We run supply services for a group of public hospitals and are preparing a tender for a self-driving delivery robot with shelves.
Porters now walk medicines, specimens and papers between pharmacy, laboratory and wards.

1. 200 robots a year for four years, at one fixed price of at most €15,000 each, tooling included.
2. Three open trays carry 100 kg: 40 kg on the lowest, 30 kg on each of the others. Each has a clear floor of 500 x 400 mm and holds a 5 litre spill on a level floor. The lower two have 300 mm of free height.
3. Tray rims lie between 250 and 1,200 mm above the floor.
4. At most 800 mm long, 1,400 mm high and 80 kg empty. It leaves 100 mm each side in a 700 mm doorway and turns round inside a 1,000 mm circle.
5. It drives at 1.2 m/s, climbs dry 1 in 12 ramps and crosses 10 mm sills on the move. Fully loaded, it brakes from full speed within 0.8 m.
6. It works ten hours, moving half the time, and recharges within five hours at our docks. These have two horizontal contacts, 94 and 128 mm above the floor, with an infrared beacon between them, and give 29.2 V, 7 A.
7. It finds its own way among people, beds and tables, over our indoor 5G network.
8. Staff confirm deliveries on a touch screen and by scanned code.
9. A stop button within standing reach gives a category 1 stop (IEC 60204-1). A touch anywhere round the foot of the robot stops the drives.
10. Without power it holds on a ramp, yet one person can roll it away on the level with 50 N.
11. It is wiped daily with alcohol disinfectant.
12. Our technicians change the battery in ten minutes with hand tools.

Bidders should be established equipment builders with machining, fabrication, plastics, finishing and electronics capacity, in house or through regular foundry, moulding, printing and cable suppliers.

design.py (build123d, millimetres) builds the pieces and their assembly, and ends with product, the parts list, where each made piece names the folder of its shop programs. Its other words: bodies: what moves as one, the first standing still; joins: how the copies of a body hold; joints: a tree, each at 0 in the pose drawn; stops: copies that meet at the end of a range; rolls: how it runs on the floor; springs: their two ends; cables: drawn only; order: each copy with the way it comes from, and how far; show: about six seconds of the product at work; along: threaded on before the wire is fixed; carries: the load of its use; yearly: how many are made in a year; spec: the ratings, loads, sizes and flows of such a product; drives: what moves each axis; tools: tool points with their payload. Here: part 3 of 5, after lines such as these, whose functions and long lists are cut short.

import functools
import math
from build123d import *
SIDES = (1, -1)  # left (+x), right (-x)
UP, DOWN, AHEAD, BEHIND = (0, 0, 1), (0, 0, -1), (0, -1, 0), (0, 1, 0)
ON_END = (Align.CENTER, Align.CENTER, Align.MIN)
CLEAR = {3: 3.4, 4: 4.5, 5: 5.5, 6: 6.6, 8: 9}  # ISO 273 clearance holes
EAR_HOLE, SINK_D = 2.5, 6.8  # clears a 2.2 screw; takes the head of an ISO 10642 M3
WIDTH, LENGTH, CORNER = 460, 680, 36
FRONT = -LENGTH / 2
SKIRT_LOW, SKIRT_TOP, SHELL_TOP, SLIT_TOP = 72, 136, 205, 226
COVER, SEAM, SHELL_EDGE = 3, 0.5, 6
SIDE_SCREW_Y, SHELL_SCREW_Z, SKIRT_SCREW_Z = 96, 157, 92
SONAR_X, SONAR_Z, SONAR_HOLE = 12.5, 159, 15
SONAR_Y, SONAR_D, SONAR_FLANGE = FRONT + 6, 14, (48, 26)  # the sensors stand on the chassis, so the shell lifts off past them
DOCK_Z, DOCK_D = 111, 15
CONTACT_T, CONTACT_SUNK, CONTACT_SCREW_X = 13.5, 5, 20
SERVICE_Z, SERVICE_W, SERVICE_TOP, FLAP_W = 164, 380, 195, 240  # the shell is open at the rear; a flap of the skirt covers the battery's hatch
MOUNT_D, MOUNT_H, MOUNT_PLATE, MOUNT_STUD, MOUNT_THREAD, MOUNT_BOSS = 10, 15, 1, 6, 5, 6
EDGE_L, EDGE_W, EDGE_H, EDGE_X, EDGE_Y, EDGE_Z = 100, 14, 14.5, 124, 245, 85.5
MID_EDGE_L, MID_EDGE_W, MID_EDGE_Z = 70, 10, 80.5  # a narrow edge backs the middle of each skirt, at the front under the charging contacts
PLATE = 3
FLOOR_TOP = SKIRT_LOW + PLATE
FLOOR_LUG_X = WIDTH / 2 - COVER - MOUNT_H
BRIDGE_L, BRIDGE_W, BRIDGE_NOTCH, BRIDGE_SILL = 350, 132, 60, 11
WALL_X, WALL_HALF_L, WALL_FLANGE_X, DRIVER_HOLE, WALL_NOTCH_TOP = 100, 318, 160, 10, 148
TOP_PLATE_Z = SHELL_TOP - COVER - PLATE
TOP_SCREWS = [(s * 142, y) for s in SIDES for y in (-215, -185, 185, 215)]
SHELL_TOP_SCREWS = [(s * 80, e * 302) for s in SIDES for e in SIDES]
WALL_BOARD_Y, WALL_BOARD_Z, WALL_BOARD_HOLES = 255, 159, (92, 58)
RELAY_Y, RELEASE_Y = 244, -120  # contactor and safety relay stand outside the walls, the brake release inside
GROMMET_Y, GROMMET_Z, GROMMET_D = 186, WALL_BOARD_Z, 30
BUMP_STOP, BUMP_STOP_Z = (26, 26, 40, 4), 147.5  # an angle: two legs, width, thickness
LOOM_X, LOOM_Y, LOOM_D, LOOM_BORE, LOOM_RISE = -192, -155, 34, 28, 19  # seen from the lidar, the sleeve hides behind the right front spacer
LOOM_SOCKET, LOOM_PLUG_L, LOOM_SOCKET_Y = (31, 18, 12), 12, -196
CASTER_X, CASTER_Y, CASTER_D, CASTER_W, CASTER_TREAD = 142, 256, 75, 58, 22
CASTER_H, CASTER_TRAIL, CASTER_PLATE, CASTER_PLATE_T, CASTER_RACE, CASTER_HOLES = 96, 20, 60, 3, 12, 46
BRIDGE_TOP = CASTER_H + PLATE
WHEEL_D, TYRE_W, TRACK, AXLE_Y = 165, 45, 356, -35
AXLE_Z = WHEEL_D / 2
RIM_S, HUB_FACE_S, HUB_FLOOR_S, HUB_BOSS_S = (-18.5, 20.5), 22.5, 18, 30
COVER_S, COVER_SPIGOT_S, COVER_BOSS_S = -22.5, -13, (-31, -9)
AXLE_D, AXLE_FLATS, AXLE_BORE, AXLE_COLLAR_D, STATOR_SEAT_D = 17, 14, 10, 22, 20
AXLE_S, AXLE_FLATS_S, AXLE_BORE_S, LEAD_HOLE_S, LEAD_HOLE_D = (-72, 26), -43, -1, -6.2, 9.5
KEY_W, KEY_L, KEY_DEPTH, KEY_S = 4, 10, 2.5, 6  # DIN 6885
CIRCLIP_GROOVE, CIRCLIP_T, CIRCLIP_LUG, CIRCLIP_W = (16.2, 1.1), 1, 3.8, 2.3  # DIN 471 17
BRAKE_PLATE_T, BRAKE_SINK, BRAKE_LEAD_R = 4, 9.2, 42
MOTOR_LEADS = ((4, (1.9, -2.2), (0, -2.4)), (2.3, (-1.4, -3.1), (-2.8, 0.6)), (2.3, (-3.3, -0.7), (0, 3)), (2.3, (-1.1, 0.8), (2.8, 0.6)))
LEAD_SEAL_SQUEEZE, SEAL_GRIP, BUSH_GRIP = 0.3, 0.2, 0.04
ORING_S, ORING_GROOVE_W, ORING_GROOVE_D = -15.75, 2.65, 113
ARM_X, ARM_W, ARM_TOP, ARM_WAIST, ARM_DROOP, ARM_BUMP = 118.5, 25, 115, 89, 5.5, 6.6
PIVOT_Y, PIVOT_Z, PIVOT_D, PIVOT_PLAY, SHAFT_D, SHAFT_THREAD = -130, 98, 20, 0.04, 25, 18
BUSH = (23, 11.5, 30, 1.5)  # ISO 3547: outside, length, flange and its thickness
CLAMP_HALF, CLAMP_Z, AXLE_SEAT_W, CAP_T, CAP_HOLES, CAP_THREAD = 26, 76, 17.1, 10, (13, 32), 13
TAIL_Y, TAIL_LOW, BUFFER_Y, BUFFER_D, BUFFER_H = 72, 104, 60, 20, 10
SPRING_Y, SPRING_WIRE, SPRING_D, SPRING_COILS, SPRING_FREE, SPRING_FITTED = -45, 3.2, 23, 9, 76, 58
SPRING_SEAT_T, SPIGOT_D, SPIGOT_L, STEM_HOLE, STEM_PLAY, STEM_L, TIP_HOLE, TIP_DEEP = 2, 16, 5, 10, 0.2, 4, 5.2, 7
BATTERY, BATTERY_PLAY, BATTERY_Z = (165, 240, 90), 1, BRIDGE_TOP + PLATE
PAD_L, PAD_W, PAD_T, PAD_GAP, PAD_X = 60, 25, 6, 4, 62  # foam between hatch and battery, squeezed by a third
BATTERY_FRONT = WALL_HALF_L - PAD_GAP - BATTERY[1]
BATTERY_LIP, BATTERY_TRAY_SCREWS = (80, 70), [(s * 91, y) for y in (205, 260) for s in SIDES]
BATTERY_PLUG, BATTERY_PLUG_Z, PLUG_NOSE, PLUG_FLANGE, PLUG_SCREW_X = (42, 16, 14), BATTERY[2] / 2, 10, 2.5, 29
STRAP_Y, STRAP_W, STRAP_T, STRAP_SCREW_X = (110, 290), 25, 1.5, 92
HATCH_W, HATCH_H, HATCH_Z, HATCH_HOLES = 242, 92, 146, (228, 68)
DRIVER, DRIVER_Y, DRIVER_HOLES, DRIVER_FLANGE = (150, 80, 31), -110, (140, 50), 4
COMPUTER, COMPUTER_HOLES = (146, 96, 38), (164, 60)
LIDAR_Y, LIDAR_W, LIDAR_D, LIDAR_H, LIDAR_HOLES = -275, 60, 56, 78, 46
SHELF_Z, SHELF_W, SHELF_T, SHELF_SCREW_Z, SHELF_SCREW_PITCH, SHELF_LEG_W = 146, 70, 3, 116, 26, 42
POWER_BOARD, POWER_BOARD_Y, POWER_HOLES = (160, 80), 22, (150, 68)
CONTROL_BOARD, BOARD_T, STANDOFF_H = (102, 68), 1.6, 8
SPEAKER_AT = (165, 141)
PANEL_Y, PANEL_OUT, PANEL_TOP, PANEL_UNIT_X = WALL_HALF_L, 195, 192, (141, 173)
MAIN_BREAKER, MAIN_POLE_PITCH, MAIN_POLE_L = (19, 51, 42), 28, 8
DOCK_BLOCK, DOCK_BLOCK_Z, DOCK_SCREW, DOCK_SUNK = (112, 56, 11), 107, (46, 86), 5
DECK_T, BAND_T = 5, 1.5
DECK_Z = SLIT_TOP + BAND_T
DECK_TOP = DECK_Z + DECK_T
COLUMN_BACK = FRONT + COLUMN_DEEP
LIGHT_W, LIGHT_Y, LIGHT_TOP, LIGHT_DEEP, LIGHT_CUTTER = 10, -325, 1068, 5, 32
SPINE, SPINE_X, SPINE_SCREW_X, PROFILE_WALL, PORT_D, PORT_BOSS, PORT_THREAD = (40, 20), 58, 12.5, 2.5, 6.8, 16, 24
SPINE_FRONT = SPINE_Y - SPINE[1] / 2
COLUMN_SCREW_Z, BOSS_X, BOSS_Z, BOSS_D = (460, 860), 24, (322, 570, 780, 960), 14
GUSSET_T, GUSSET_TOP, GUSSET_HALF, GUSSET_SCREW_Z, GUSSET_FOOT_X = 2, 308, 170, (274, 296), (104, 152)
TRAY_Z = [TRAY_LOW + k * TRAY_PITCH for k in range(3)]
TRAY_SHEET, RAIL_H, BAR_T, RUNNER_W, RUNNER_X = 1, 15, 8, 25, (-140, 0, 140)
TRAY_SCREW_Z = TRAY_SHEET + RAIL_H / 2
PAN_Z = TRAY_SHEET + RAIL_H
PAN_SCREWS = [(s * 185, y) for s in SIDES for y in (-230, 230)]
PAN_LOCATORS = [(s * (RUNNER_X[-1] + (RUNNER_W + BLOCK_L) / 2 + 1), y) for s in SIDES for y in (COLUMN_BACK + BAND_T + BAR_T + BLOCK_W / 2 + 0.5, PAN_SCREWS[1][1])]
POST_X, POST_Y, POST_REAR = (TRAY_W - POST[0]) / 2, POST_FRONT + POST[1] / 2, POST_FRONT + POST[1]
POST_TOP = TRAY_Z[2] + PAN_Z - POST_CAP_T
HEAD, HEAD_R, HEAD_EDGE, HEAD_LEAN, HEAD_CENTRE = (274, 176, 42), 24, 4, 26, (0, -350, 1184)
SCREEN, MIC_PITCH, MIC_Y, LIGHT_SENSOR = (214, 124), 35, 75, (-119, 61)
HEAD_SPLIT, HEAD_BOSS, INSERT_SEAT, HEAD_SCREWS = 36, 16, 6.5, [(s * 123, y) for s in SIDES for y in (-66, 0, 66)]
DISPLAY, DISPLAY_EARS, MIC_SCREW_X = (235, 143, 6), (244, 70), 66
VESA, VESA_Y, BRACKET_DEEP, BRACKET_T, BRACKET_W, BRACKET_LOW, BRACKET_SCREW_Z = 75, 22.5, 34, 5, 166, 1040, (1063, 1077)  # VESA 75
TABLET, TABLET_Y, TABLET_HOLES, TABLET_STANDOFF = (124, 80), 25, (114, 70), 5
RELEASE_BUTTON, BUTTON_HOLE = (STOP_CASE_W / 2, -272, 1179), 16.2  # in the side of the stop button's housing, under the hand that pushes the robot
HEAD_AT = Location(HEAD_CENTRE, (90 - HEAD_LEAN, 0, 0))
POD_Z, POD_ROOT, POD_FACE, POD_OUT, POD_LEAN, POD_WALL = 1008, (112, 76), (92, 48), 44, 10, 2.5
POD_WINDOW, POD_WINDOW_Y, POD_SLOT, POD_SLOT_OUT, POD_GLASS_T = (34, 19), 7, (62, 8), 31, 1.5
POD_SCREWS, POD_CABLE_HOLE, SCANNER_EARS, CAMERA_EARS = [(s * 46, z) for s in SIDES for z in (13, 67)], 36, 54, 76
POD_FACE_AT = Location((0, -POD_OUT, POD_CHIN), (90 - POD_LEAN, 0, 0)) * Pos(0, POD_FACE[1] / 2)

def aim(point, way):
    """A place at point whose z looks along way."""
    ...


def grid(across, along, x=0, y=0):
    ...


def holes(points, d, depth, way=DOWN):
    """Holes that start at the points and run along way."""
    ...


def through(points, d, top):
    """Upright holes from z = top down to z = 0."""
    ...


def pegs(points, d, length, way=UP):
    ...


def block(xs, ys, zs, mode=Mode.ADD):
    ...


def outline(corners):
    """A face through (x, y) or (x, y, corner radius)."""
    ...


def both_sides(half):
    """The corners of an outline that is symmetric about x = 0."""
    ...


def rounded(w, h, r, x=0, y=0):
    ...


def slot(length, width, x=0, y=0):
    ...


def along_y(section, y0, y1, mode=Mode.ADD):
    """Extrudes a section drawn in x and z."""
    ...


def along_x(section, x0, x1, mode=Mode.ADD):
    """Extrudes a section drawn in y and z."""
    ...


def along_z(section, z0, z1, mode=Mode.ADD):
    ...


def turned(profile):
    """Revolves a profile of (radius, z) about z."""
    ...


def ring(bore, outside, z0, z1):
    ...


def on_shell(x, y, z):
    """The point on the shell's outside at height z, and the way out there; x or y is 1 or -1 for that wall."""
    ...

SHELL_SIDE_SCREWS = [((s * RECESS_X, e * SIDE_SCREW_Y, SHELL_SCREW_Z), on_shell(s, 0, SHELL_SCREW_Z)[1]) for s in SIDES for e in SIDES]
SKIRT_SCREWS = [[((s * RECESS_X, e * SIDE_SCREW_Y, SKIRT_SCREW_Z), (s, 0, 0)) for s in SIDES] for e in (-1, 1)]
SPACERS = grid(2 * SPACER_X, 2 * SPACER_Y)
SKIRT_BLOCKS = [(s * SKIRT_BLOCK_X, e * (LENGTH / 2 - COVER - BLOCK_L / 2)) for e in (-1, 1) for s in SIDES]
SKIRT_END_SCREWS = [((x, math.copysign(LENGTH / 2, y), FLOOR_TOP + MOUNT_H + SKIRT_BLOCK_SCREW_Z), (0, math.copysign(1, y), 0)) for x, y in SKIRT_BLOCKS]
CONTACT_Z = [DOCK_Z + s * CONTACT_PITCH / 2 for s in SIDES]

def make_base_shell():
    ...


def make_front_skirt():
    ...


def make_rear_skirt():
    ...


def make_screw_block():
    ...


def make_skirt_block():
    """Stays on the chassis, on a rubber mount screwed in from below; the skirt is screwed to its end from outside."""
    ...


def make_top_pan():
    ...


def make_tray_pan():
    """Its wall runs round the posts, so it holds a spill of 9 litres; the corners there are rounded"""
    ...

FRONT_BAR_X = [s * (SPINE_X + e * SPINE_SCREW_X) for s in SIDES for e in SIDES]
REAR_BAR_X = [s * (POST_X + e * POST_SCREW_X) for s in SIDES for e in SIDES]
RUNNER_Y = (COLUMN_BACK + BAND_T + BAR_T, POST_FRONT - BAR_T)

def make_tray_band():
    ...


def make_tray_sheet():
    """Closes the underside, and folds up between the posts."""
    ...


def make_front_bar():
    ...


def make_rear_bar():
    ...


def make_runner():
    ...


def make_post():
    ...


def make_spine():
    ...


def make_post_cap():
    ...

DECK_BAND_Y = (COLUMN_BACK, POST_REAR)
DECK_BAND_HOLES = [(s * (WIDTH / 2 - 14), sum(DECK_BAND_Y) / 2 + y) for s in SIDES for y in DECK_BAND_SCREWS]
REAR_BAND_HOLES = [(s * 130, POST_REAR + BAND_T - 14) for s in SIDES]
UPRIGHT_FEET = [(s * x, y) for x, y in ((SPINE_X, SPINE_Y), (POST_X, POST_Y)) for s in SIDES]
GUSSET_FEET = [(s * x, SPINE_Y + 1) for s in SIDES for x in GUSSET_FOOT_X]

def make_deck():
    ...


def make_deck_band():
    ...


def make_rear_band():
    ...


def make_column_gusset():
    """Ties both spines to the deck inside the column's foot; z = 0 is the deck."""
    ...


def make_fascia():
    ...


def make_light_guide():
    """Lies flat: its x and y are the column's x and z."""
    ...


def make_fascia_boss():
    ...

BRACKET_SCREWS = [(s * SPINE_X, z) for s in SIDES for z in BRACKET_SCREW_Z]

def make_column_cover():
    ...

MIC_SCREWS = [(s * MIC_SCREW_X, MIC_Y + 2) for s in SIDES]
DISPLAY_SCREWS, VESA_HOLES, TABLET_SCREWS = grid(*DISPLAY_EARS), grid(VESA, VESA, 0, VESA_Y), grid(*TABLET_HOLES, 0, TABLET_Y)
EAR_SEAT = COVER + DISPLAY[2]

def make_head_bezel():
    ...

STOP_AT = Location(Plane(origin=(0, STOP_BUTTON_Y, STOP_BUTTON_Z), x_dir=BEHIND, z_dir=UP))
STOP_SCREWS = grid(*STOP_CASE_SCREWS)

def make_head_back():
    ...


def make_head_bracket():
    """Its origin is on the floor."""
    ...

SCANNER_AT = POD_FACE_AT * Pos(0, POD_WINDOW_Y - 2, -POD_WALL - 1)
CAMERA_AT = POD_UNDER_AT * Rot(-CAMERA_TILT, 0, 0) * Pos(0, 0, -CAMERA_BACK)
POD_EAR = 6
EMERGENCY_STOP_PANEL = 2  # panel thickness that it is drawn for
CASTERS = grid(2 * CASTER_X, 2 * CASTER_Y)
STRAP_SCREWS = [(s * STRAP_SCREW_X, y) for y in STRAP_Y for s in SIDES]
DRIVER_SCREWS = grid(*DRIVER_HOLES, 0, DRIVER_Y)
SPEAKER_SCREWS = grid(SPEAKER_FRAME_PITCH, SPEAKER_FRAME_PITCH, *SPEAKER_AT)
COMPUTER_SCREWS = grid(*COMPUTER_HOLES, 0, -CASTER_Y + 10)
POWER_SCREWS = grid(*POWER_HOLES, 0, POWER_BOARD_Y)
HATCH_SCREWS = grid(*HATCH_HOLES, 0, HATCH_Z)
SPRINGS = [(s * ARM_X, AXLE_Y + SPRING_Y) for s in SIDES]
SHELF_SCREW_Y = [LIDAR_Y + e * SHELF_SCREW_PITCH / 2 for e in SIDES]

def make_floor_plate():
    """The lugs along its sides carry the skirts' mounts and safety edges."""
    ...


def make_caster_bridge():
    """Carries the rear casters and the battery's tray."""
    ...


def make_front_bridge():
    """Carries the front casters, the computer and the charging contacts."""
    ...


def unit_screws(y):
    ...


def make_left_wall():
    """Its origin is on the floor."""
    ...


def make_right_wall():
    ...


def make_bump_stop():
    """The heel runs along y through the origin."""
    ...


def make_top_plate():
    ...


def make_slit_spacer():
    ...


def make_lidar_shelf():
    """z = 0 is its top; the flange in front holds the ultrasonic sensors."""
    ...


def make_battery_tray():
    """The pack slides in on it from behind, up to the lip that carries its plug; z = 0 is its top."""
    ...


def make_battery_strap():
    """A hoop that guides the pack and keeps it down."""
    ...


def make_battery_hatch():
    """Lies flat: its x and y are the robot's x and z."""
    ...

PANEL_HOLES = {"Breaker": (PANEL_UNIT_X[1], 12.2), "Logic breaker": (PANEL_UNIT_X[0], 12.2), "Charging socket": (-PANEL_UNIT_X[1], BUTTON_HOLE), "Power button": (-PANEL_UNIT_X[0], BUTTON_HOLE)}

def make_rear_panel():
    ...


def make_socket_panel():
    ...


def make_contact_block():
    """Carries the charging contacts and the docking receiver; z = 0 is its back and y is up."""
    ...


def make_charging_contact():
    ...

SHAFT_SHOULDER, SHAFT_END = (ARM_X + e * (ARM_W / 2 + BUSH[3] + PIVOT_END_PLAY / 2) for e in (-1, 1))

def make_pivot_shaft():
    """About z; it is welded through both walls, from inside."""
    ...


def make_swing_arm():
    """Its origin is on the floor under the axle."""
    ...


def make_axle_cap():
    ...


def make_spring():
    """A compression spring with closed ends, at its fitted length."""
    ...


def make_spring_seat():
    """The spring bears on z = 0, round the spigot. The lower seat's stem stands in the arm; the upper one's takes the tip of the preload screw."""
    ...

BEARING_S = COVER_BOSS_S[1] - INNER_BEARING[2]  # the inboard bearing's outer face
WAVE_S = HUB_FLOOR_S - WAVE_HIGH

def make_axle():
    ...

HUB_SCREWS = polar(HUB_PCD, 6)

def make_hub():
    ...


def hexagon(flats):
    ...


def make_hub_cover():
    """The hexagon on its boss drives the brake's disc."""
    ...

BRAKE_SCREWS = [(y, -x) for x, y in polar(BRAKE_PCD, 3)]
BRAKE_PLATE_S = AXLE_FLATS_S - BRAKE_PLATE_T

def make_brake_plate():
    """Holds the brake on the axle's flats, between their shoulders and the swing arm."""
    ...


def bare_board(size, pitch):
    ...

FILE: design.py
def make_lead_seal():
    """Grips the leads where they leave the axle."""
    with BuildPart() as bung:
        turned([(0, -2), (6.5, -2), (6.5, 0), (AXLE_BORE / 2 + LEAD_SEAL_SQUEEZE, 0), (AXLE_BORE / 2 + LEAD_SEAL_SQUEEZE, 7), (AXLE_BORE / 2 - 0.5, 8), (0, 8)])
        for d, inside, place in MOTOR_LEADS:
            holes([(*place, 8)], d, 10)
    return bung.part


def make_key():
    with BuildPart() as key:
        along_y(slot(KEY_L, KEY_W).rotate(Axis.Z, 90).moved(Pos(0, KEY_S)), STATOR_SEAT_D / 2 - KEY_DEPTH, STATOR_SEAT_D / 2 - KEY_DEPTH + KEY_W)
    return key.part


def make_bush():
    outside, length, flange, thick = BUSH
    r = (outside + BUSH_GRIP) / 2
    with BuildPart() as bush:
        turned([(PIVOT_D / 2, thick - length), (r - 0.3, thick - length), (r, thick - length + 0.8), (r, 0), (flange / 2, 0), (flange / 2, thick), (PIVOT_D / 2, thick)])
    return bush.part


def make_buffer():
    with BuildPart() as buffer:
        turned([(2.2, 0), (BUFFER_D / 2, 0), (BUFFER_D / 2 - 2, BUFFER_H, 1), (4.5, BUFFER_H), (4.5, 3), (2.2, 3)])
    return buffer.part


def make_caster_mount():
    """z = 0 is the top of its plate."""
    with BuildPart() as mount:
        along_z(rounded(CASTER_PLATE, CASTER_PLATE, 5), -CASTER_PLATE_T, 0)
        pegs([(0, 0, 0)], 44, CASTER_RACE, DOWN)  # ball race
        pegs([(0, 0, 0)], 8, 40, DOWN)
        holes([(x, y, 0) for x, y in grid(CASTER_HOLES, CASTER_HOLES)], CLEAR[6], CASTER_PLATE_T)
    return mount.part


CASTER_AXLE = (0, CASTER_TRAIL, CASTER_D / 2 - CASTER_H)


def make_caster_fork():
    web, top = CASTER_W / 2 - CASTER_TREAD - 0.3, -CASTER_RACE
    y, z = CASTER_AXLE[1:]
    with BuildPart() as fork:
        pegs([(0, 0, top)], 42, 7, DOWN)
        along_x(outline([(-14, top - 3), (20, top - 3), (y + 20, z + 4, 12), (y + 6, z - 20, 12), (-14, z - 4, 12)]), -web, web)
        pegs([(-CASTER_W / 2 + 3, y, z)], 8, CASTER_W - 6, (1, 0, 0))
        holes([(0, 0, top)], 8.1, 28.2)
    return fork.part


def make_caster_wheel():
    """About z, with its inner face on z = 0."""
    r, w = CASTER_D / 2, CASTER_TREAD
    with BuildPart() as wheel:
        turned([(4.05, 0), (r, 0, 4), (r, w, 6), (r - 9, w), (r - 11, w - 3), (11, w - 3), (9, w), (0, w), (0, w - 2.8), (4.05, w - 2.8)])
    return wheel.part


def make_battery():
    """y = 0 is its front."""
    (w, h, _), rear = BATTERY_PLUG, BATTERY[1]
    with BuildPart() as pack:
        Box(*BATTERY, align=(Align.CENTER, Align.MIN, Align.MIN))
        fillet(pack.edges(), 4)
        along_y(rounded(w + 0.4, h + 0.4, 3, 0, BATTERY_PLUG_Z), 0, PLUG_NOSE, Mode.SUBTRACT)  # sunk socket for power and CAN
        along_x(outline([(rear, 30), (rear, 55), (rear - 4, 55), (rear - 4, 70), (rear - 20, 70, 4), (rear - 20, 30, 4)]), -42, 42, Mode.SUBTRACT)  # grip
    return pack.part


def make_battery_plug():
    """z = 0 is the face of its flange; its nose floats, and finds the socket as the pack slides home."""
    w, h, deep = BATTERY_PLUG
    with BuildPart() as plug:
        along_z(rounded(w, h, 3), -deep, PLATE + PLUG_NOSE)
        chamfer(plug.edges().group_by(Axis.Z)[-1], 2)
        along_z(rounded(2 * PLUG_SCREW_X + 10, h + 10, 3), -PLUG_FLANGE, 0)
        holes([(s * PLUG_SCREW_X, 0, 0) for s in SIDES], CLEAR[3], PLUG_FLANGE)
    return plug.part


def make_battery_pad():
    """Drawn free; z = 0 is its glued face."""
    with BuildPart() as pad:
        block((-PAD_L / 2, PAD_L / 2), (-PAD_W / 2, PAD_W / 2), (-PAD_T, 0))
    return pad.part


def make_skirt_mount_stud():
    with BuildPart() as end:
        pegs([(0, 0, 0)], MOUNT_D, MOUNT_PLATE)
        pegs([(0, 0, 0)], 3, MOUNT_STUD, DOWN)
    return end.part


def make_skirt_mount_rubber():
    with BuildPart() as rubber:
        pegs([(0, 0, MOUNT_PLATE)], MOUNT_D, MOUNT_H - 2 * MOUNT_PLATE)
        holes([(0, 0, MOUNT_H)], MOUNT_BOSS, MOUNT_THREAD + MOUNT_PLATE)
    return rubber.part


def make_skirt_mount_nut():
    with BuildPart() as end:
        pegs([(0, 0, MOUNT_H)], MOUNT_D, MOUNT_PLATE, DOWN)
        pegs([(0, 0, MOUNT_H)], MOUNT_BOSS, MOUNT_THREAD + MOUNT_PLATE, DOWN)
        holes([(0, 0, MOUNT_H)], 3, MOUNT_THREAD)
    return end.part


def make_safety_edge(length, width):
    """A rubber profile along x, inside which two conducting strips meet when it is pressed; z = 0 is its adhesive foot."""
    with BuildPart() as edge:
        along_x(outline(both_sides([(width / 2, 0), (width / 2, EDGE_H, width / 2 - 1)])), -length / 2, length / 2)
    return edge.part


def make_loom_sleeve():
    """A chimney in the shell, with a barb under it; z = 0 is the shell's top."""
    bore, r = LOOM_BORE / 2, LOOM_D / 2
    with BuildPart() as chimney:
        turned([(bore, -8), (r - 0.5, -8), (r + 0.8, -COVER - 1), (r + 0.8, -COVER), (r, -COVER), (r, 0), (r + 3, 0), (r + 3, 1), (bore + 2, 4), (bore + 2, LOOM_RISE), (bore, LOOM_RISE)])
    return chimney.part


def loom_nose(play, mode):
    w, l, h = LOOM_SOCKET
    block((2 - w / 2 - play, w / 2 - 2 + play), (0, -l / 2), (2 - play, h - 2 + play), mode)


def make_loom_socket():
    """Lies on its adhesive foot; y = 0 is its mouth."""
    w, l, h = LOOM_SOCKET
    with BuildPart() as inlet:
        block((-w / 2, w / 2), (-l, 0), (0, h))
        loom_nose(0.1, Mode.SUBTRACT)
        block((-2, 2), (-5, -3), (h, h + 1.4))  # catch
    return inlet.part


def make_loom_plug():
    w, l, h = LOOM_SOCKET
    with BuildPart() as plug:
        block((2 - w / 2, w / 2 - 2), (0, LOOM_PLUG_L), (2, h - 2))
        loom_nose(0, Mode.ADD)
        along_x(outline([(4, h - 2), (6, h - 2), (6, h + 1.6), (LOOM_PLUG_L, h + 1.6), (LOOM_PLUG_L, h + 2.8), (-7, h + 2.8), (-7, h + 1.6), (-5.1, h + 0.6), (-5.1, h + 1.6), (4, h + 1.6)]), -3, 3)  # latch
    return plug.part


def flanged_case(size, pitch, d, flange=2):
    with BuildPart() as case:
        along_z(rounded(max(size[0], pitch[0] + 10), size[1], 3), 0, flange)
        along_z(rounded(min(size[0], pitch[0] - 14), size[1], 3), 0, size[2])
        through(grid(*pitch), d, flange)
    return case.part


DRIVER_PLUG_Z, DRIVER_PLUG_OUT = 15, 8


def make_motor_driver():
    rear, side = DRIVER[1] / 2, DRIVER_HOLES[0] / 2 - 7
    with BuildPart() as driver:
        add(flanged_case(DRIVER, DRIVER_HOLES, 3, DRIVER_FLANGE))
        for x, w in ((-54, 12), (-36, 16), (0, 30), (54, 12)):  # quick stop, bus, supply and brake plugs
            block((x - w / 2, x + w / 2), (rear, rear + DRIVER_PLUG_OUT), (DRIVER_PLUG_Z - 7, DRIVER_PLUG_Z + 7))
        for s in SIDES:  # motor and encoder plugs
            block((s * side, s * (side + 6)), (-18, 18), (7, 29))
    return driver.part


def make_computer():
    with BuildPart() as computer:
        add(flanged_case(COMPUTER, COMPUTER_HOLES, CLEAR[3]))
        for k in range(-7, 8):  # cooling ribs
            block((9 * k - 2.5, 9 * k + 2.5), (-COMPUTER[1], COMPUTER[1]), (COMPUTER[2] - 5, COMPUTER[2]), Mode.SUBTRACT)
        block((-62, 62), (COMPUTER[1] / 2, COMPUTER[1] / 2 + 3), (10, 26))  # row of sockets
    return computer.part


def make_lidar():
    with BuildPart() as lidar:
        along_z(rounded(LIDAR_W, LIDAR_W, 6), 0, 48)
        pegs([(0, 0, 48)], LIDAR_D, LIDAR_H - 48)
        fillet(lidar.edges().group_by(Axis.Z)[-1], 3)
        pegs([(0, LIDAR_W / 2, 18)], 12, 8, BEHIND)
        holes([(x, y, 0) for x, y in grid(LIDAR_HOLES, LIDAR_HOLES)], 3, 8, UP)
    return lidar.part


def module(size, pitch, parts):
    """A bought board with the bodies (x, y, width, length, height) of its larger parts."""
    with BuildPart() as board:
        add(bare_board(size, pitch))
        for x, y, w, l, h in parts:
            block((x - w / 2, x + w / 2), (y - l / 2, y + l / 2), (BOARD_T, BOARD_T + h))
    return board.part


def make_modem():
    return module(CONTROL_BOARD, WALL_BOARD_HOLES, [(8, 0, 52, 32, 9), (-36, 2, 20, 16, 13), (-36, -16, 14, 10, 9)])


def make_screen_computer():
    return module(TABLET, TABLET_HOLES, [(0, 8, 40, 36, 9), (0, -33, 80, 10, 7), (-44, 6, 16, 30, 4)])


def wall_unit(w, h, deep, hole=CLEAR[3]):
    """A case on a foot with two screws, one above the other."""
    with BuildPart() as unit:
        along_z(rounded(24, WALL_BOARD_HOLES[1] + 10, 4), 0, 3)
        along_z(rounded(w, h, 3), 0, deep)
        through([(0, e * WALL_BOARD_HOLES[1] / 2) for e in SIDES], hole, 3)
        pegs([(s * 10, 0, deep) for s in SIDES], 8, 8)  # terminals
    return unit.part


def make_contactor():
    return wall_unit(42, 42, 46)


def make_safety_relay():
    return wall_unit(45, 44, 60)


def make_release_relay():
    return wall_unit(28, 36, 34, 3)


def make_release_battery():
    return wall_unit(60, 48, 46, 3)


def make_sonar():
    """The barb of its rubber sleeve springs out behind the shelf's flange."""
    r = SONAR_D / 2
    with BuildPart() as sonar:
        turned([(0, -12), (r - 0.5, -12), (r + 0.7, -SHELF_T - 1), (r + 0.7, -SHELF_T - 0.1), (r, -SHELF_T - 0.1), (r, 0), (r + 1, 0), (r + 0.5, 0.8), (r - 1, 0.8), (r - 1, 0.3), (0, 0.3)])
    return sonar.part


def make_dock_receiver():
    with BuildPart() as eye:
        turned([(0, -14), (6, -14), (6, 0), (DOCK_D / 2, 0), (DOCK_D / 2, 1, 0.5), (0, 1)])
    return eye.part


def panel_unit(d, head, rise, deep):
    """A part that goes through a panel from outside; z = 0 is the panel's face."""
    with BuildPart() as unit:
        turned([(0, -deep), (d / 2 - 1, -deep), (d / 2 - 1, -10), (d / 2, -10), (d / 2, 0), (head / 2, 0), (head / 2, 2), (head / 2 - 3, 2), (head / 2 - 3, rise), (0, rise)])
    return unit.part


def panel_nut(d, flats, high):
    with BuildPart() as ring_:
        with BuildSketch():
            RegularPolygon(flats / 2, 6, major_radius=False)
            Circle(d / 2, mode=Mode.SUBTRACT)
        extrude(amount=high)
    return ring_.part


def make_breaker():
    """The main switch."""
    w, h, deep = MAIN_BREAKER
    with BuildPart() as breaker:
        block((-w / 2, w / 2), (-h / 2, h / 2), (-PLATE - deep, -PLATE))
        pegs([(0, 0, -PLATE)], 12, PLATE + 7)
        pegs([(0, 0, 4)], 5, 14, (0, -0.2, 1))
        pegs([(0, e * MAIN_POLE_PITCH / 2, -PLATE - deep) for e in SIDES], 10, MAIN_POLE_L, DOWN)  # shrouded terminals
    return breaker.part


def make_logic_breaker():
    """It goes in from behind, and its nut lies outside."""
    with BuildPart() as breaker:
        block((-14, 14), (-8, 8), (-PLATE - 34, -PLATE))
        pegs([(0, 0, -PLATE)], 12, PLATE + 7)
        pegs([(0, 0, 7)], 7, 5)
    return breaker.part


def make_grommet():
    """Its barb has a lead-in."""
    r = GROMMET_D / 2
    with BuildPart() as grommet:
        turned([(r - 3, -2), (r - 0.5, -2), (r + 0.8, -0.5), (r + 0.8, 0), (r, 0), (r, PLATE), (r + 2.5, PLATE), (r + 2.5, PLATE + 1.5), (r - 3, PLATE + 1.5)])
    return grommet.part


def make_antenna():
    with BuildPart() as antenna:
        along_z(rounded(90, 18, 2), 0, 1)
    return antenna.part


LIGHT_STRIP_Z = (334, 1034)


def make_light_strip():
    """Its LEDs look along z."""
    length = LIGHT_STRIP_Z[1] - LIGHT_STRIP_Z[0]
    with BuildPart() as tape:
        Box(10, length, 0.8, align=ON_END)
        with GridLocations(0, 25, 1, length // 25):
            Box(5, 5, 2.2, align=ON_END)
    return tape.part


def make_display():
    with BuildPart() as display:
        along_z(rounded(*DISPLAY[:2], 2), -EAR_SEAT, -COVER)
        for x, y in DISPLAY_SCREWS:
            along_z(rounded(28, 10, 2, x - math.copysign(10, x), y), -EAR_SEAT - 1.5, -EAR_SEAT)
        holes([(x, y, -EAR_SEAT) for x, y in DISPLAY_SCREWS], EAR_HOLE, 2)
    return display.part

def make_microphones():
    with BuildPart() as array:
        along_z(rounded(2 * MIC_SCREW_X + 9, 10, 2, 0, MIC_Y + 2), -EAR_SEAT - BOARD_T, -EAR_SEAT)
        pegs([((k - 1.5) * MIC_PITCH, MIC_Y, -EAR_SEAT) for k in range(4)], 5, DISPLAY[2])
        holes([(x, y, -EAR_SEAT) for x, y in MIC_SCREWS], EAR_HOLE, BOARD_T)
    return array.part


def eared_sensor(w, h, deep, pitch):
    """z = 0 is its face."""
    with BuildPart() as sensor:
        along_z(rounded(w, h, 2), -deep, -0.3)
        along_z(rounded(pitch + 7, 8, 3), -POD_EAR - 1.5, -POD_EAR)
        holes([(s * pitch / 2, 0, -POD_EAR) for s in SIDES], EAR_HOLE, 1.5)
    return sensor.part


def make_scanner():
    return eared_sensor(40, 24, 18, SCANNER_EARS)


def make_depth_camera():
    return eared_sensor(66, 11, 9, CAMERA_EARS)


def make_standoff(length):
    """Male and female, M3; z = 0 is its shoulder."""
    with BuildPart() as post:
        with BuildSketch():
            RegularPolygon(2.75, 6, major_radius=False)
        extrude(amount=length)
        pegs([(0, 0, 0)], 3, 4, DOWN)
        holes([(0, 0, length)], 3, min(length - 0.4, 6))
    return post.part


def socket(flats, top, deep):
    along_z(hexagon(flats), top - deep, top, Mode.SUBTRACT)


@functools.cache
def screw(name):
    """A standard screw by its name; the origin is under its head, or on top of a countersunk one."""
    kind, size = name.split()
    d, length = (float(v) for v in size.lstrip("M").split("x"))
    r = d / 2
    shank = [(0, -length), (r - 0.4, -length), (r, 0.4 - length), (r, 0)]
    with BuildPart() as part:
        if kind == "ISO4762":
            head, key = {3: (5.5, 2.5), 4: (7, 3), 5: (8.5, 4), 6: (10, 5), 8: (13, 6)}[d]
            turned([*shank, (head / 2, 0), (head / 2, 0.9 * d), (head / 2 - 0.1 * d, d), (0, d)])
            socket(key, d, 0.55 * d)
        elif kind == "ISO7380":
            head, key = {3: (5.7, 2), 4: (7.6, 2.5), 5: (9.5, 3), 6: (10.5, 4), 8: (14, 5)}[d]
            turned([*shank, (head / 2, 0), (head / 2, 0.12 * d), (0.36 * head, 0.42 * d, 0.5 * d), (0.62 * key, 0.55 * d), (0, 0.55 * d)])
            socket(key, 0.55 * d, 0.35 * d)
        elif kind == "ISO4017":
            flats, high = {6: (10, 4)}[d]
            turned([*shank, (0, 0)])
            with BuildSketch():
                RegularPolygon(flats / 2, 6, major_radius=False)
            extrude(amount=high)
        elif kind == "ISO10642":
            turned([*shank[:-1], (r, -0.62 * d), (1.12 * d, 0), (0, 0)])
            socket(2 * d / 3, 0, 0.37 * d)
        else:
            turned([(0, -length), (0.1 * d, -length), (r, 0.8 * d - length), (r, 0), (0.95 * d, 0), (0.95 * d, 0.48 * d), (0.62 * d, 0.83 * d), (0, 0.83 * d)])
            for w, l in ((d, 0.2 * d), (0.2 * d, d)):
                block((-w / 2, w / 2), (-l / 2, l / 2), (0.4 * d, d), Mode.SUBTRACT)
    return part.part


def lock_nut(d):
    """ISO 7040"""
    flats, body, high = {5: (8, 4.7, 6.2), 6: (10, 5.2, 7)}[d]
    with BuildPart() as nut:
        add(panel_nut(d, flats, body))
        turned([(d / 2, body), (0.47 * flats, body), (0.4 * flats, high), (d / 2, high)])
    return nut.part


def sleeve(bore, outside, z0, z1):
    with BuildPart() as part:
        ring(bore, outside, z0, z1)
    return part.part


# ---------------------------------------------------------------- where every copy stands

def facing(point, z, x):
    return Location(Plane(origin=point, x_dir=x, z_dir=z))


def upright_at(points, z, way=UP):
    return [aim((x, y, z), way) for x, y in points]


ORIGIN, ROUND = Location(), Rot(0, 0, 180)
WHEELS = [facing((s * TRACK / 2, AXLE_Y, AXLE_Z), (s, 0, 0), (0, s, 0)) for s in SIDES]
ARMS = [Pos(s * ARM_X, AXLE_Y, 0) for s in SIDES]
PIVOTS = [at * aim((0, PIVOT_Y, PIVOT_Z), (s, 0, 0)) for s, at in zip(SIDES, ARMS)]  # z looks outward
CASTER_SCREWS = [p for x, y in CASTERS for p in grid(CASTER_HOLES, CASTER_HOLES, x, y)]
SPRING_LOW = ARM_TOP + SPRING_SEAT_T
SPRING_HIGH = SPRING_LOW + SPRING_FITTED
PLUG_AT = facing((0, BATTERY_FRONT - PLATE, BATTERY_Z + BATTERY_PLUG_Z), BEHIND, (1, 0, 0))
PANEL_AT = facing((0, PANEL_Y, 0), AHEAD, (1, 0, 0))
BRIDGE_FACE = CASTER_Y + BRIDGE_W / 2
MOUNT_PARTS = ("Skirt mount stud", "Skirt mount rubber", "Skirt mount nut")
SKIRT_MOUNTS = upright_at(SKIRT_BLOCKS, FLOOR_TOP + MOUNT_H, DOWN) + [aim((s * FLOOR_LUG_X, e * SIDE_SCREW_Y, SKIRT_SCREW_Z), (s, 0, 0)) for s in SIDES for e in SIDES]
LOOM_AT = Pos(LOOM_X, LOOM_SOCKET_Y, DECK_TOP)
TRAYS = [Pos(0, 0, z) for z in TRAY_Z]
CASTER_TOPS = [Pos(x, y, CASTER_H) * ROUND for x, y in CASTERS]
POD_AT = Pos(0, FRONT, POD_Z)
SPEAKER_Z = FLOOR_TOP + STANDOFF_H + 0.8
SPEAKER_PARTS = ("Speaker frame", "Speaker magnet", "Speaker cone", "Speaker terminals")
DOCK_AT = facing((0, -BRIDGE_FACE, DOCK_BLOCK_Z), AHEAD, (1, 0, 0))
WALL_BOARDS = [facing((s * (WALL_X + PLATE), -WALL_BOARD_Y, WALL_BOARD_Z), (s, 0, 0), (0, s, 0)) for s in SIDES]
WALL_UNITS = [facing((s * (WALL_X + PLATE), RELAY_Y, WALL_BOARD_Z), (s, 0, 0), (0, s, 0)) for s in SIDES]
RELEASE_UNITS = [facing((s * WALL_X, RELEASE_Y, WALL_BOARD_Z), (-s, 0, 0), (0, -s, 0)) for s in SIDES]
RELEASE_AT = facing(RELEASE_BUTTON, (1, 0, 0), BEHIND)
BOARD_FEET = [Pos(x, y, FLOOR_TOP) for x, y in POWER_SCREWS] + [at * Pos(x, y) for at in WALL_BOARDS for x, y in grid(*WALL_BOARD_HOLES)]
TABLET_FEET = [HEAD_AT * Pos(x, y, BRACKET_T - BRACKET_DEEP) for x, y in TABLET_SCREWS]
ON_PANEL = {name: facing((x, PANEL_Y, SERVICE_Z), BEHIND, (1, 0, 0)) for name, (x, d) in PANEL_HOLES.items()}
BOSSES = [(s * BOSS_X, z) for z in BOSS_Z for s in SIDES]
FLIP = Rot(180, 0, 0)
SEATED = Pos(0, 0, 1.12 * 3 - SINK_D / 2)  # a countersunk head lies just under the surface
ANTENNA_AT = [facing(Vector(p) - COVER * Vector(out).normalized(), -Vector(out), along) for (p, out), along in ((on_shell(-145, -1, 172), (1, 0, 0)), (on_shell(-1, -245, 172), BEHIND))]

PLACES = {
    "Floor plate": [Pos(0, 0, SKIRT_LOW)],
    "Caster bridge": [Pos(0, CASTER_Y, FLOOR_TOP)],
    "Front bridge": [Pos(0, -CASTER_Y, FLOOR_TOP)],
    "Left wall": [ORIGIN],
    "Right wall": [ORIGIN],
    "Bump stop": [Pos(s * (WALL_X + PLATE), AXLE_Y + BUFFER_Y, BUMP_STOP_Z) * turn for s, turn in zip(SIDES, (ORIGIN, ROUND))],
    "Battery tray": [Pos(0, 0, BATTERY_Z)],
    "Top plate": [Pos(0, 0, TOP_PLATE_Z)],
    "Slit spacer": [Pos(x, y, TOP_PLATE_Z + PLATE) for x, y in SPACERS],
    "Lidar shelf": [Pos(0, LIDAR_Y, SHELF_Z)],
    "Battery strap": [Pos(0, y, BATTERY_Z) for y in STRAP_Y],
    "Battery hatch": [PANEL_AT * Pos(0, 0, -PLATE)],
    "Rear panel": [PANEL_AT],
    "Socket panel": [PANEL_AT],
    "Contact block": [DOCK_AT],
    "Charging contact": [DOCK_AT * Pos(0, z - DOCK_BLOCK_Z, DOCK_BLOCK[2] - CONTACT_SUNK) for z in CONTACT_Z],
    "Pivot shaft": [aim((0, AXLE_Y + PIVOT_Y, PIVOT_Z), (1, 0, 0))],
    "Swing arm": ARMS,
    "Axle cap": [at * Pos(0, 0, AXLE_Z - AXLE_FLATS / 2 - CAP_T) for at in ARMS],
    "Spring": [Pos(x, y, SPRING_LOW) for x, y in SPRINGS],
    "Spring seat": [Pos(x, y, z) * turn for x, y in SPRINGS for z, turn in ((SPRING_LOW, FLIP), (SPRING_HIGH, ORIGIN))],
    "Axle": WHEELS,
    "Hub": WHEELS,
    "Hub cover": WHEELS,
    "Brake plate": WHEELS,
    "Base shell": [ORIGIN],
    "Front skirt": [ORIGIN],
    "Rear skirt": [ORIGIN],
    "Skirt block": [Pos(x, y, FLOOR_TOP + MOUNT_H) * (ROUND if y < 0 else ORIGIN) for x, y in SKIRT_BLOCKS],
    "Screw block": [at * Pos(x, y, TRAY_SHEET) for at, spots in zip(TRAYS, (PAN_LOCATORS, PAN_SCREWS, PAN_SCREWS)) for x, y in spots],
    "Deck": [Pos(0, 0, DECK_Z)],
    "Deck band": [Pos(s * WIDTH / 2, sum(DECK_BAND_Y) / 2, SLIT_TOP) * turn for s, turn in zip(SIDES, (ORIGIN, ROUND))],
    "Rear band": [Pos(0, POST_REAR + BAND_T, SLIT_TOP) * Rot(0, 0, 90)],
    "Spine": [Pos(x, y, DECK_TOP) for x, y in UPRIGHT_FEET[:2]],
    "Post": [Pos(x, y, DECK_TOP) for x, y in UPRIGHT_FEET[2:]],
    "Post cap": [Pos(x, y, POST_TOP) for x, y in UPRIGHT_FEET[2:]],
    "Column gusset": [Pos(0, SPINE_FRONT, DECK_TOP)],
    "Column cover": [ORIGIN],
    "Tray sheet": TRAYS[1:],
    "Tray band": TRAYS,
    "Front bar": [at * Pos(0, RUNNER_Y[0] - BAR_T / 2, TRAY_SCREW_Z) for at in TRAYS],
    "Rear bar": [at * Pos(0, RUNNER_Y[1] + BAR_T / 2, TRAY_SCREW_Z) for at in TRAYS],
    "Runner": [at * Pos(x, 0, TRAY_SCREW_Z) for at in TRAYS for x in RUNNER_X],
    "Tray pan": [at * Pos(0, 0, PAN_Z) for at in TRAYS[:2]],
    "Top pan": [TRAYS[2] * Pos(0, 0, PAN_Z)],
    "Fascia": [ORIGIN],
    "Fascia boss": [aim((x, FRONT + COVER, z), BEHIND) for x, z in BOSSES],
    "Light guide": [facing((0, LIGHT_Y, 0), (0, -s, 0), (s, 0, 0)) for s in SIDES],
    "Head bezel": [HEAD_AT],
    "Head back": [HEAD_AT],
    "Head bracket": [ORIGIN],
    "Stop housing": [ORIGIN],
    "Pod": [POD_AT],
    "Scanner window": [POD_AT * POD_FACE_AT * Pos(0, POD_WINDOW_Y, -POD_GLASS_T - 1.3)],
    "Power board": [Pos(0, POWER_BOARD_Y, FLOOR_TOP + STANDOFF_H)],
    "Control board": [WALL_BOARDS[0] * Pos(0, 0, STANDOFF_H)],
    **{name: WHEELS for name in ("Tyre", "Stator", "Magnet ring", "Encoder ring", "Encoder head", "Key", "Brake", "Brake disc")},
    **{f"Inboard bearing {part}": [at * Pos(0, 0, BEARING_S) for at in WHEELS] for part in ("inner", "outer")},
    **{f"Outboard bearing {part}": [at * Pos(0, 0, HUB_FLOOR_S) for at in WHEELS] for part in ("inner", "outer")},
    "Wave washer": [at * Pos(0, 0, WAVE_S) for at in WHEELS],
    "Circlip": [at * Pos(0, 0, BEARING_S - CIRCLIP_T - 0.05) for at in WHEELS],
    "Shaft seal": [at * Pos(0, 0, COVER_BOSS_S[0]) for at in WHEELS],
    "Lead seal": [at * Pos(0, 0, AXLE_S[0]) for at in WHEELS],
    "O-ring": [at * Pos(0, 0, ORING_S) for at in WHEELS],
    "Pivot bush": [at * turn * Pos(0, 0, ARM_W / 2) for at in PIVOTS for turn in (ORIGIN, FLIP)],
    "Pivot washer": [at * Pos(0, 0, SHAFT_END - ARM_X) for at in PIVOTS],
    "Caster nut": upright_at(CASTER_SCREWS, CASTER_H - CASTER_PLATE_T, DOWN),
    "Top plate nut": upright_at(TOP_SCREWS, TOP_PLATE_Z - PLATE, DOWN),
    "Spine sleeve": [aim((x, SPINE_FRONT, z + TRAY_SCREW_Z), AHEAD) for z in TRAY_Z for x in FRONT_BAR_X],
    "Post sleeve": [aim((x, POST_REAR, z + TRAY_SCREW_Z), BEHIND) for z in TRAY_Z for x in REAR_BAR_X],
    "Buffer": [at * Pos(0, BUFFER_Y, z) * turn for at in ARMS for z, turn in ((ARM_TOP, ORIGIN), (TAIL_LOW, FLIP))],
    "Caster mount": CASTER_TOPS,
    "Caster fork": CASTER_TOPS,
    "Caster wheel": [at * aim(Vector(CASTER_AXLE) + Vector(s * (CASTER_W / 2 - CASTER_TREAD), 0, 0), (s, 0, 0)) for at in CASTER_TOPS for s in SIDES[::-1]],
    "Battery": [Pos(0, BATTERY_FRONT, BATTERY_Z)],
    "Battery plug": [PLUG_AT],
    "Terminal sleeve": [DOCK_AT * Pos(-CONTACT_SCREW_X, z - DOCK_BLOCK_Z) for z in CONTACT_Z],
    "Battery pad": [facing((s * PAD_X, PANEL_Y, HATCH_Z), BEHIND, UP) for s in SIDES],
    **{name: SKIRT_MOUNTS for name in MOUNT_PARTS},
    "Safety edge": [facing((s * EDGE_X, e * BRIDGE_FACE, EDGE_Z), (0, e, 0), (1, 0, 0)) for e in SIDES for s in SIDES]
                   + [facing((s * FLOOR_LUG_X, e * EDGE_Y, EDGE_Z), (s, 0, 0), BEHIND) for e in SIDES for s in SIDES],
    "Middle safety edge": [facing((0, e * BRIDGE_FACE, MID_EDGE_Z), (0, e, 0), (1, 0, 0)) for e in SIDES],
    "Loom socket": [LOOM_AT],
    "Loom sleeve": [Pos(LOOM_X, LOOM_Y, SHELL_TOP)],
    "Loom plug": [LOOM_AT],
    "Motor driver": [Pos(0, DRIVER_Y, FLOOR_TOP)],
    "Navigation computer": [Pos(0, -CASTER_Y + 10, BRIDGE_TOP)],
    "Lidar": [Pos(0, LIDAR_Y, SHELF_Z)],
    "Lidar collar": [Pos(0, LIDAR_Y, TOP_PLATE_Z)],
    "Modem": [WALL_BOARDS[1] * Pos(0, 0, STANDOFF_H)],
    "Antenna": ANTENNA_AT,
    "Contactor": WALL_UNITS[:1],
    "Safety relay": WALL_UNITS[1:],
    "Release relay": RELEASE_UNITS[:1],
    "Release battery": RELEASE_UNITS[1:],
    "Release button": [RELEASE_AT],
    "Release button nut": [RELEASE_AT * Pos(0, 0, -COVER) * FLIP],
    **{name: [Pos(*SPEAKER_AT, SPEAKER_Z) * FLIP] for name in SPEAKER_PARTS},
    "Ultrasonic sensor": [aim((s * SONAR_X, SONAR_Y, SONAR_Z), AHEAD) for s in SIDES],
    "Docking receiver": [DOCK_AT * Pos(0, DOCK_Z - DOCK_BLOCK_Z, DOCK_BLOCK[2])],
    **{name: [at] for name, at in ON_PANEL.items()},
    "Power button nut": [ON_PANEL["Power button"] * Pos(0, 0, -PLATE) * FLIP],
    "Charging socket nut": [ON_PANEL["Charging socket"] * Pos(0, 0, -PLATE) * FLIP],
    "Breaker nut": [ON_PANEL["Breaker"]],
    "Logic breaker nut": [ON_PANEL["Logic breaker"]],
    "Grommet": [aim((s * WALL_X, e * GROMMET_Y, GROMMET_Z), (s, 0, 0)) for s in SIDES for e in SIDES],
    "Light strip": [facing((s * (SPINE_X + SPINE[0] / 2), LIGHT_Y + 1, sum(LIGHT_STRIP_Z) / 2), (s, 0, 0), (0, s, 0)) for s in SIDES],
    "Touch display": [HEAD_AT],
    "Microphone array": [HEAD_AT],
    "Screen computer": [HEAD_AT * Pos(0, TABLET_Y, BRACKET_T - BRACKET_DEEP + TABLET_STANDOFF)],
    "Code scanner": [POD_AT * SCANNER_AT],
    "Depth camera": [POD_AT * CAMERA_AT],
    **{f"Stop button {part}": [STOP_AT] for part in ("body", "head", "contacts")},
    "Stop button nut": [STOP_AT * Pos(0, 0, EMERGENCY_STOP_PANEL - COVER)],
    "Board standoff": BOARD_FEET + [Pos(x, y, FLOOR_TOP) for x, y in SPEAKER_SCREWS],
    "Head standoff": TABLET_FEET,
    "Bezel insert": [HEAD_AT * Pos(x, y, -HEAD_BOSS) * FLIP for x, y in HEAD_SCREWS],
    "Mount insert": [HEAD_AT * Pos(x, y, -BRACKET_DEEP) for x, y in VESA_HOLES],
}

# Screws in tapped metal get thread locker; the cap and tray screws are tightened to 5 N m, the M8 screws of the swing arms to 15.
SCREWS = {
    "Caster screw": ("ISO4017 M6x16", upright_at(CASTER_SCREWS, BRIDGE_TOP)),  # a spanner holds them from the side, under the boards
    "Preload screw": ("ISO7380 M5x25", upright_at(SPRINGS, TOP_PLATE_Z)),  # with the arm hanging, the spring goes in slack; this screw is then run home
    "Pivot screw": ("ISO7380 M8x16", [at * Pos(0, 0, 2) for at in PLACES["Pivot washer"]]),
    "Cap screw": ("ISO4762 M5x20", [at * aim((x, y, AXLE_Z - AXLE_FLATS / 2 - CAP_T), DOWN) for at in ARMS for x, y in grid(*CAP_HOLES)]),
    "Hub screw": ("ISO7380 M4x12", [at * aim((x, y, COVER_S), DOWN) for at in WHEELS for x, y in HUB_SCREWS]),
    "Buffer screw": ("ISO7380 M4x8", [at * Pos(0, 0, 3) for at in PLACES["Buffer"]]),
    "Brake screw": ("ISO10642 M4x10", [at * aim((x, y, BRAKE_PLATE_S + BRAKE_SINK / 2 - 1.12 * 4), DOWN) for at in WHEELS for x, y in BRAKE_SCREWS]),
    "Battery tray screw": ("ISO7380 M5x8", upright_at(BATTERY_TRAY_SCREWS, BATTERY_Z)),
    "Battery plug screw": ("ISO7380 M3x5", [PLUG_AT * Pos(s * PLUG_SCREW_X, 0, -PLUG_FLANGE) * FLIP for s in SIDES]),
    "Strap screw": ("ISO7380 M4x6", upright_at(STRAP_SCREWS, BATTERY_Z + STRAP_T)),
    "Driver screw": ("ISO7380 M3x8", upright_at(DRIVER_SCREWS, SKIRT_LOW, DOWN)),
    "Computer screw": ("ISO7380 M3x6", upright_at(COMPUTER_SCREWS, BRIDGE_TOP + 2)),
    "Hatch screw": ("ISO7380 M4x8", [aim((x, PANEL_Y + PLATE, z), BEHIND) for x, z in HATCH_SCREWS]),
    "Speaker screw": ("ISO7380 M3x6", upright_at(SPEAKER_SCREWS, SPEAKER_Z)),
    "Lidar screw": ("ISO7380 M3x8", upright_at(grid(LIDAR_HOLES, LIDAR_HOLES, 0, LIDAR_Y), SHELF_Z - SHELF_T, DOWN)),
    "Shelf screw": ("ISO7380 M3x6", [aim((s * (WALL_X + PLATE), y, SHELF_SCREW_Z), (s, 0, 0)) for s in SIDES for y in SHELF_SCREW_Y]),
    "Board screw": ("ISO7380 M3x6", [at * Pos(0, 0, STANDOFF_H + BOARD_T) for at in BOARD_FEET]),
    "Relay screw": ("ISO7380 M3x6", [at * Pos(0, e * WALL_BOARD_HOLES[1] / 2, 3) for at in WALL_UNITS for e in SIDES]),
    "Release unit screw": ("ISO7380 M3x6", [aim((s * (WALL_X + PLATE), y, z), (s, 0, 0)) for s in SIDES for y, z in unit_screws(RELEASE_Y)]),
    "Contact screw": ("ISO4762 M3x10", [DOCK_AT * Pos(s * CONTACT_SCREW_X, z - DOCK_BLOCK_Z) * FLIP for z in CONTACT_Z for s in SIDES]),
    "Contact block screw": ("ISO4762 M3x10", [DOCK_AT * Pos(s * DOCK_SCREW[0], DOCK_SCREW[1] - DOCK_BLOCK_Z, DOCK_BLOCK[2] - DOCK_SUNK) for s in SIDES]),
    "Spacer screw": ("ISO7380 M8x16", upright_at(SPACERS, TOP_PLATE_Z, DOWN)),
    "Top plate screw": ("ISO7380 M5x16", upright_at(TOP_SCREWS, TOP_PLATE_Z + PLATE)),
    "Shell screw": ("ISO7380 M3x6", upright_at(SHELL_TOP_SCREWS, SHELL_TOP)),
    "Shell side screw": ("ISO10642 M3x8", [aim(*spot) * SEATED for spot in SHELL_SIDE_SCREWS]),
    "Skirt screw": ("ISO10642 M3x6", [aim(*spot) * SEATED for spots in SKIRT_SCREWS for spot in spots]),
    "Skirt end screw": ("ISO10642 M3x8", [aim(*spot) * SEATED for spot in SKIRT_END_SCREWS]),
    "Skirt block screw": ("ISO7380 M3x6", upright_at(SKIRT_BLOCKS, SKIRT_LOW, DOWN)),
    "Deck screw": ("ISO7380 M8x16", upright_at(SPACERS, DECK_TOP)),
    "Upright screw": ("ISO7380 M8x25", upright_at(UPRIGHT_FEET, DECK_Z, DOWN)),
    "Band screw": ("ISO7380 M4x6", upright_at(DECK_BAND_HOLES + REAR_BAND_HOLES, SLIT_TOP, DOWN)),
    "Gusset foot screw": ("ISO7380 M5x8", upright_at(GUSSET_FEET, DECK_TOP + GUSSET_T)),
    "Gusset screw": ("ISO7380 M5x20", [aim((s * SPINE_X, SPINE_FRONT - GUSSET_T, z), AHEAD) for s in SIDES for z in GUSSET_SCREW_Z]),
    "Front tray screw": ("ISO7380 M6x30", PLACES["Spine sleeve"]),
    "Rear tray screw": ("ISO7380 M6x40", PLACES["Post sleeve"]),
    "Pan screw": ("TAPPING 3.9x13", [at * aim((x, y, 0), DOWN) for at in TRAYS[1:] for x, y in PAN_SCREWS]),
    "Cover screw": ("ISO7380 M4x8", [aim((s * SPINE_X, COLUMN_BACK, z), BEHIND) for s in SIDES for z in COLUMN_SCREW_Z]),
    "Fascia screw": ("TAPPING 3.9x13", [aim((x, COLUMN_BACK, z), BEHIND) for x, z in BOSSES]),
    "Bracket screw": ("ISO7380 M5x25", [aim((x, SPINE_FRONT + SPINE[1], z), BEHIND) for x, z in BRACKET_SCREWS]),
    "Mount screw": ("ISO7380 M4x10", [HEAD_AT * Pos(x, y, BRACKET_T - BRACKET_DEEP) for x, y in VESA_HOLES]),
    "Stop housing screw": ("TAPPING 3.9x13", [HEAD_AT * Pos(x, y, COVER - HEAD[2]) for x, y in STOP_SCREWS]),
    "Screen computer screw": ("ISO7380 M3x5", [at * Pos(0, 0, TABLET_STANDOFF + BOARD_T) for at in TABLET_FEET]),
    "Bezel screw": ("ISO7380 M3x8", [HEAD_AT * Pos(x, y, -HEAD_BOSS - COVER) * FLIP for x, y in HEAD_SCREWS]),
    "Display screw": ("TAPPING 2.2x6.5", [HEAD_AT * Pos(x, y, -EAR_SEAT - 1.5) * FLIP for x, y in DISPLAY_SCREWS]),
    "Microphone screw": ("TAPPING 2.2x6.5", [HEAD_AT * Pos(x, y, -EAR_SEAT - BOARD_T) * FLIP for x, y in MIC_SCREWS]),
    "Sensor screw": ("TAPPING 2.2x6.5", [POD_AT * at * Pos(s * pitch / 2, 0, -POD_EAR - 1.5) * FLIP for at, pitch in ((CAMERA_AT, CAMERA_EARS), (SCANNER_AT, SCANNER_EARS)) for s in SIDES]),
    "Pod screw": ("TAPPING 2.9x9.5", [aim((x, FRONT + COVER, POD_Z + z), BEHIND) for x, z in POD_SCREWS]),
}
PLACES.update({name: places for name, (size, places) in SCREWS.items()})

if __name__ == "__main__":
    floor_plate = make_floor_plate()
    caster_bridge = make_caster_bridge()
    front_bridge = make_front_bridge()
    left_wall = make_left_wall()
    right_wall = make_right_wall()
    bump_stop = make_bump_stop()
    battery_tray = make_battery_tray()
    top_plate = make_top_plate()
    slit_spacer = make_slit_spacer()
    lidar_shelf = make_lidar_shelf()
    battery_strap = make_battery_strap()
    battery_hatch = make_battery_hatch()
    rear_panel = make_rear_panel()
    socket_panel = make_socket_panel()
    contact_block = make_contact_block()
    charging_contact = make_charging_contact()
    pivot_shaft = make_pivot_shaft()
    swing_arm = make_swing_arm()
    axle_cap = make_axle_cap()
    spring = make_spring()
    spring_seat = make_spring_seat()
    axle = make_axle()
    hub = make_hub()
    hub_cover = make_hub_cover()
    brake_plate = make_brake_plate()
    base_shell = make_base_shell()
    front_skirt = make_front_skirt()
    rear_skirt = make_rear_skirt()
    skirt_block = make_skirt_block()
    screw_block = make_screw_block()
    deck = make_deck()
    deck_band = make_deck_band()
    rear_band = make_rear_band()
    spine = make_spine()
    post = make_post()
    post_cap = make_post_cap()
    column_gusset = make_column_gusset()
    column_cover = make_column_cover()
    tray_sheet = make_tray_sheet()
    tray_band = make_tray_band()
    front_bar = make_front_bar()
    rear_bar = make_rear_bar()
    runner = make_runner()
    tray_pan = make_tray_pan()
    top_pan = make_top_pan()
    fascia = make_fascia()
    fascia_boss = make_fascia_boss()
    light_guide = make_light_guide()

    head_bezel = make_head_bezel()
    head_back = make_head_back()
    head_bracket = make_head_bracket()
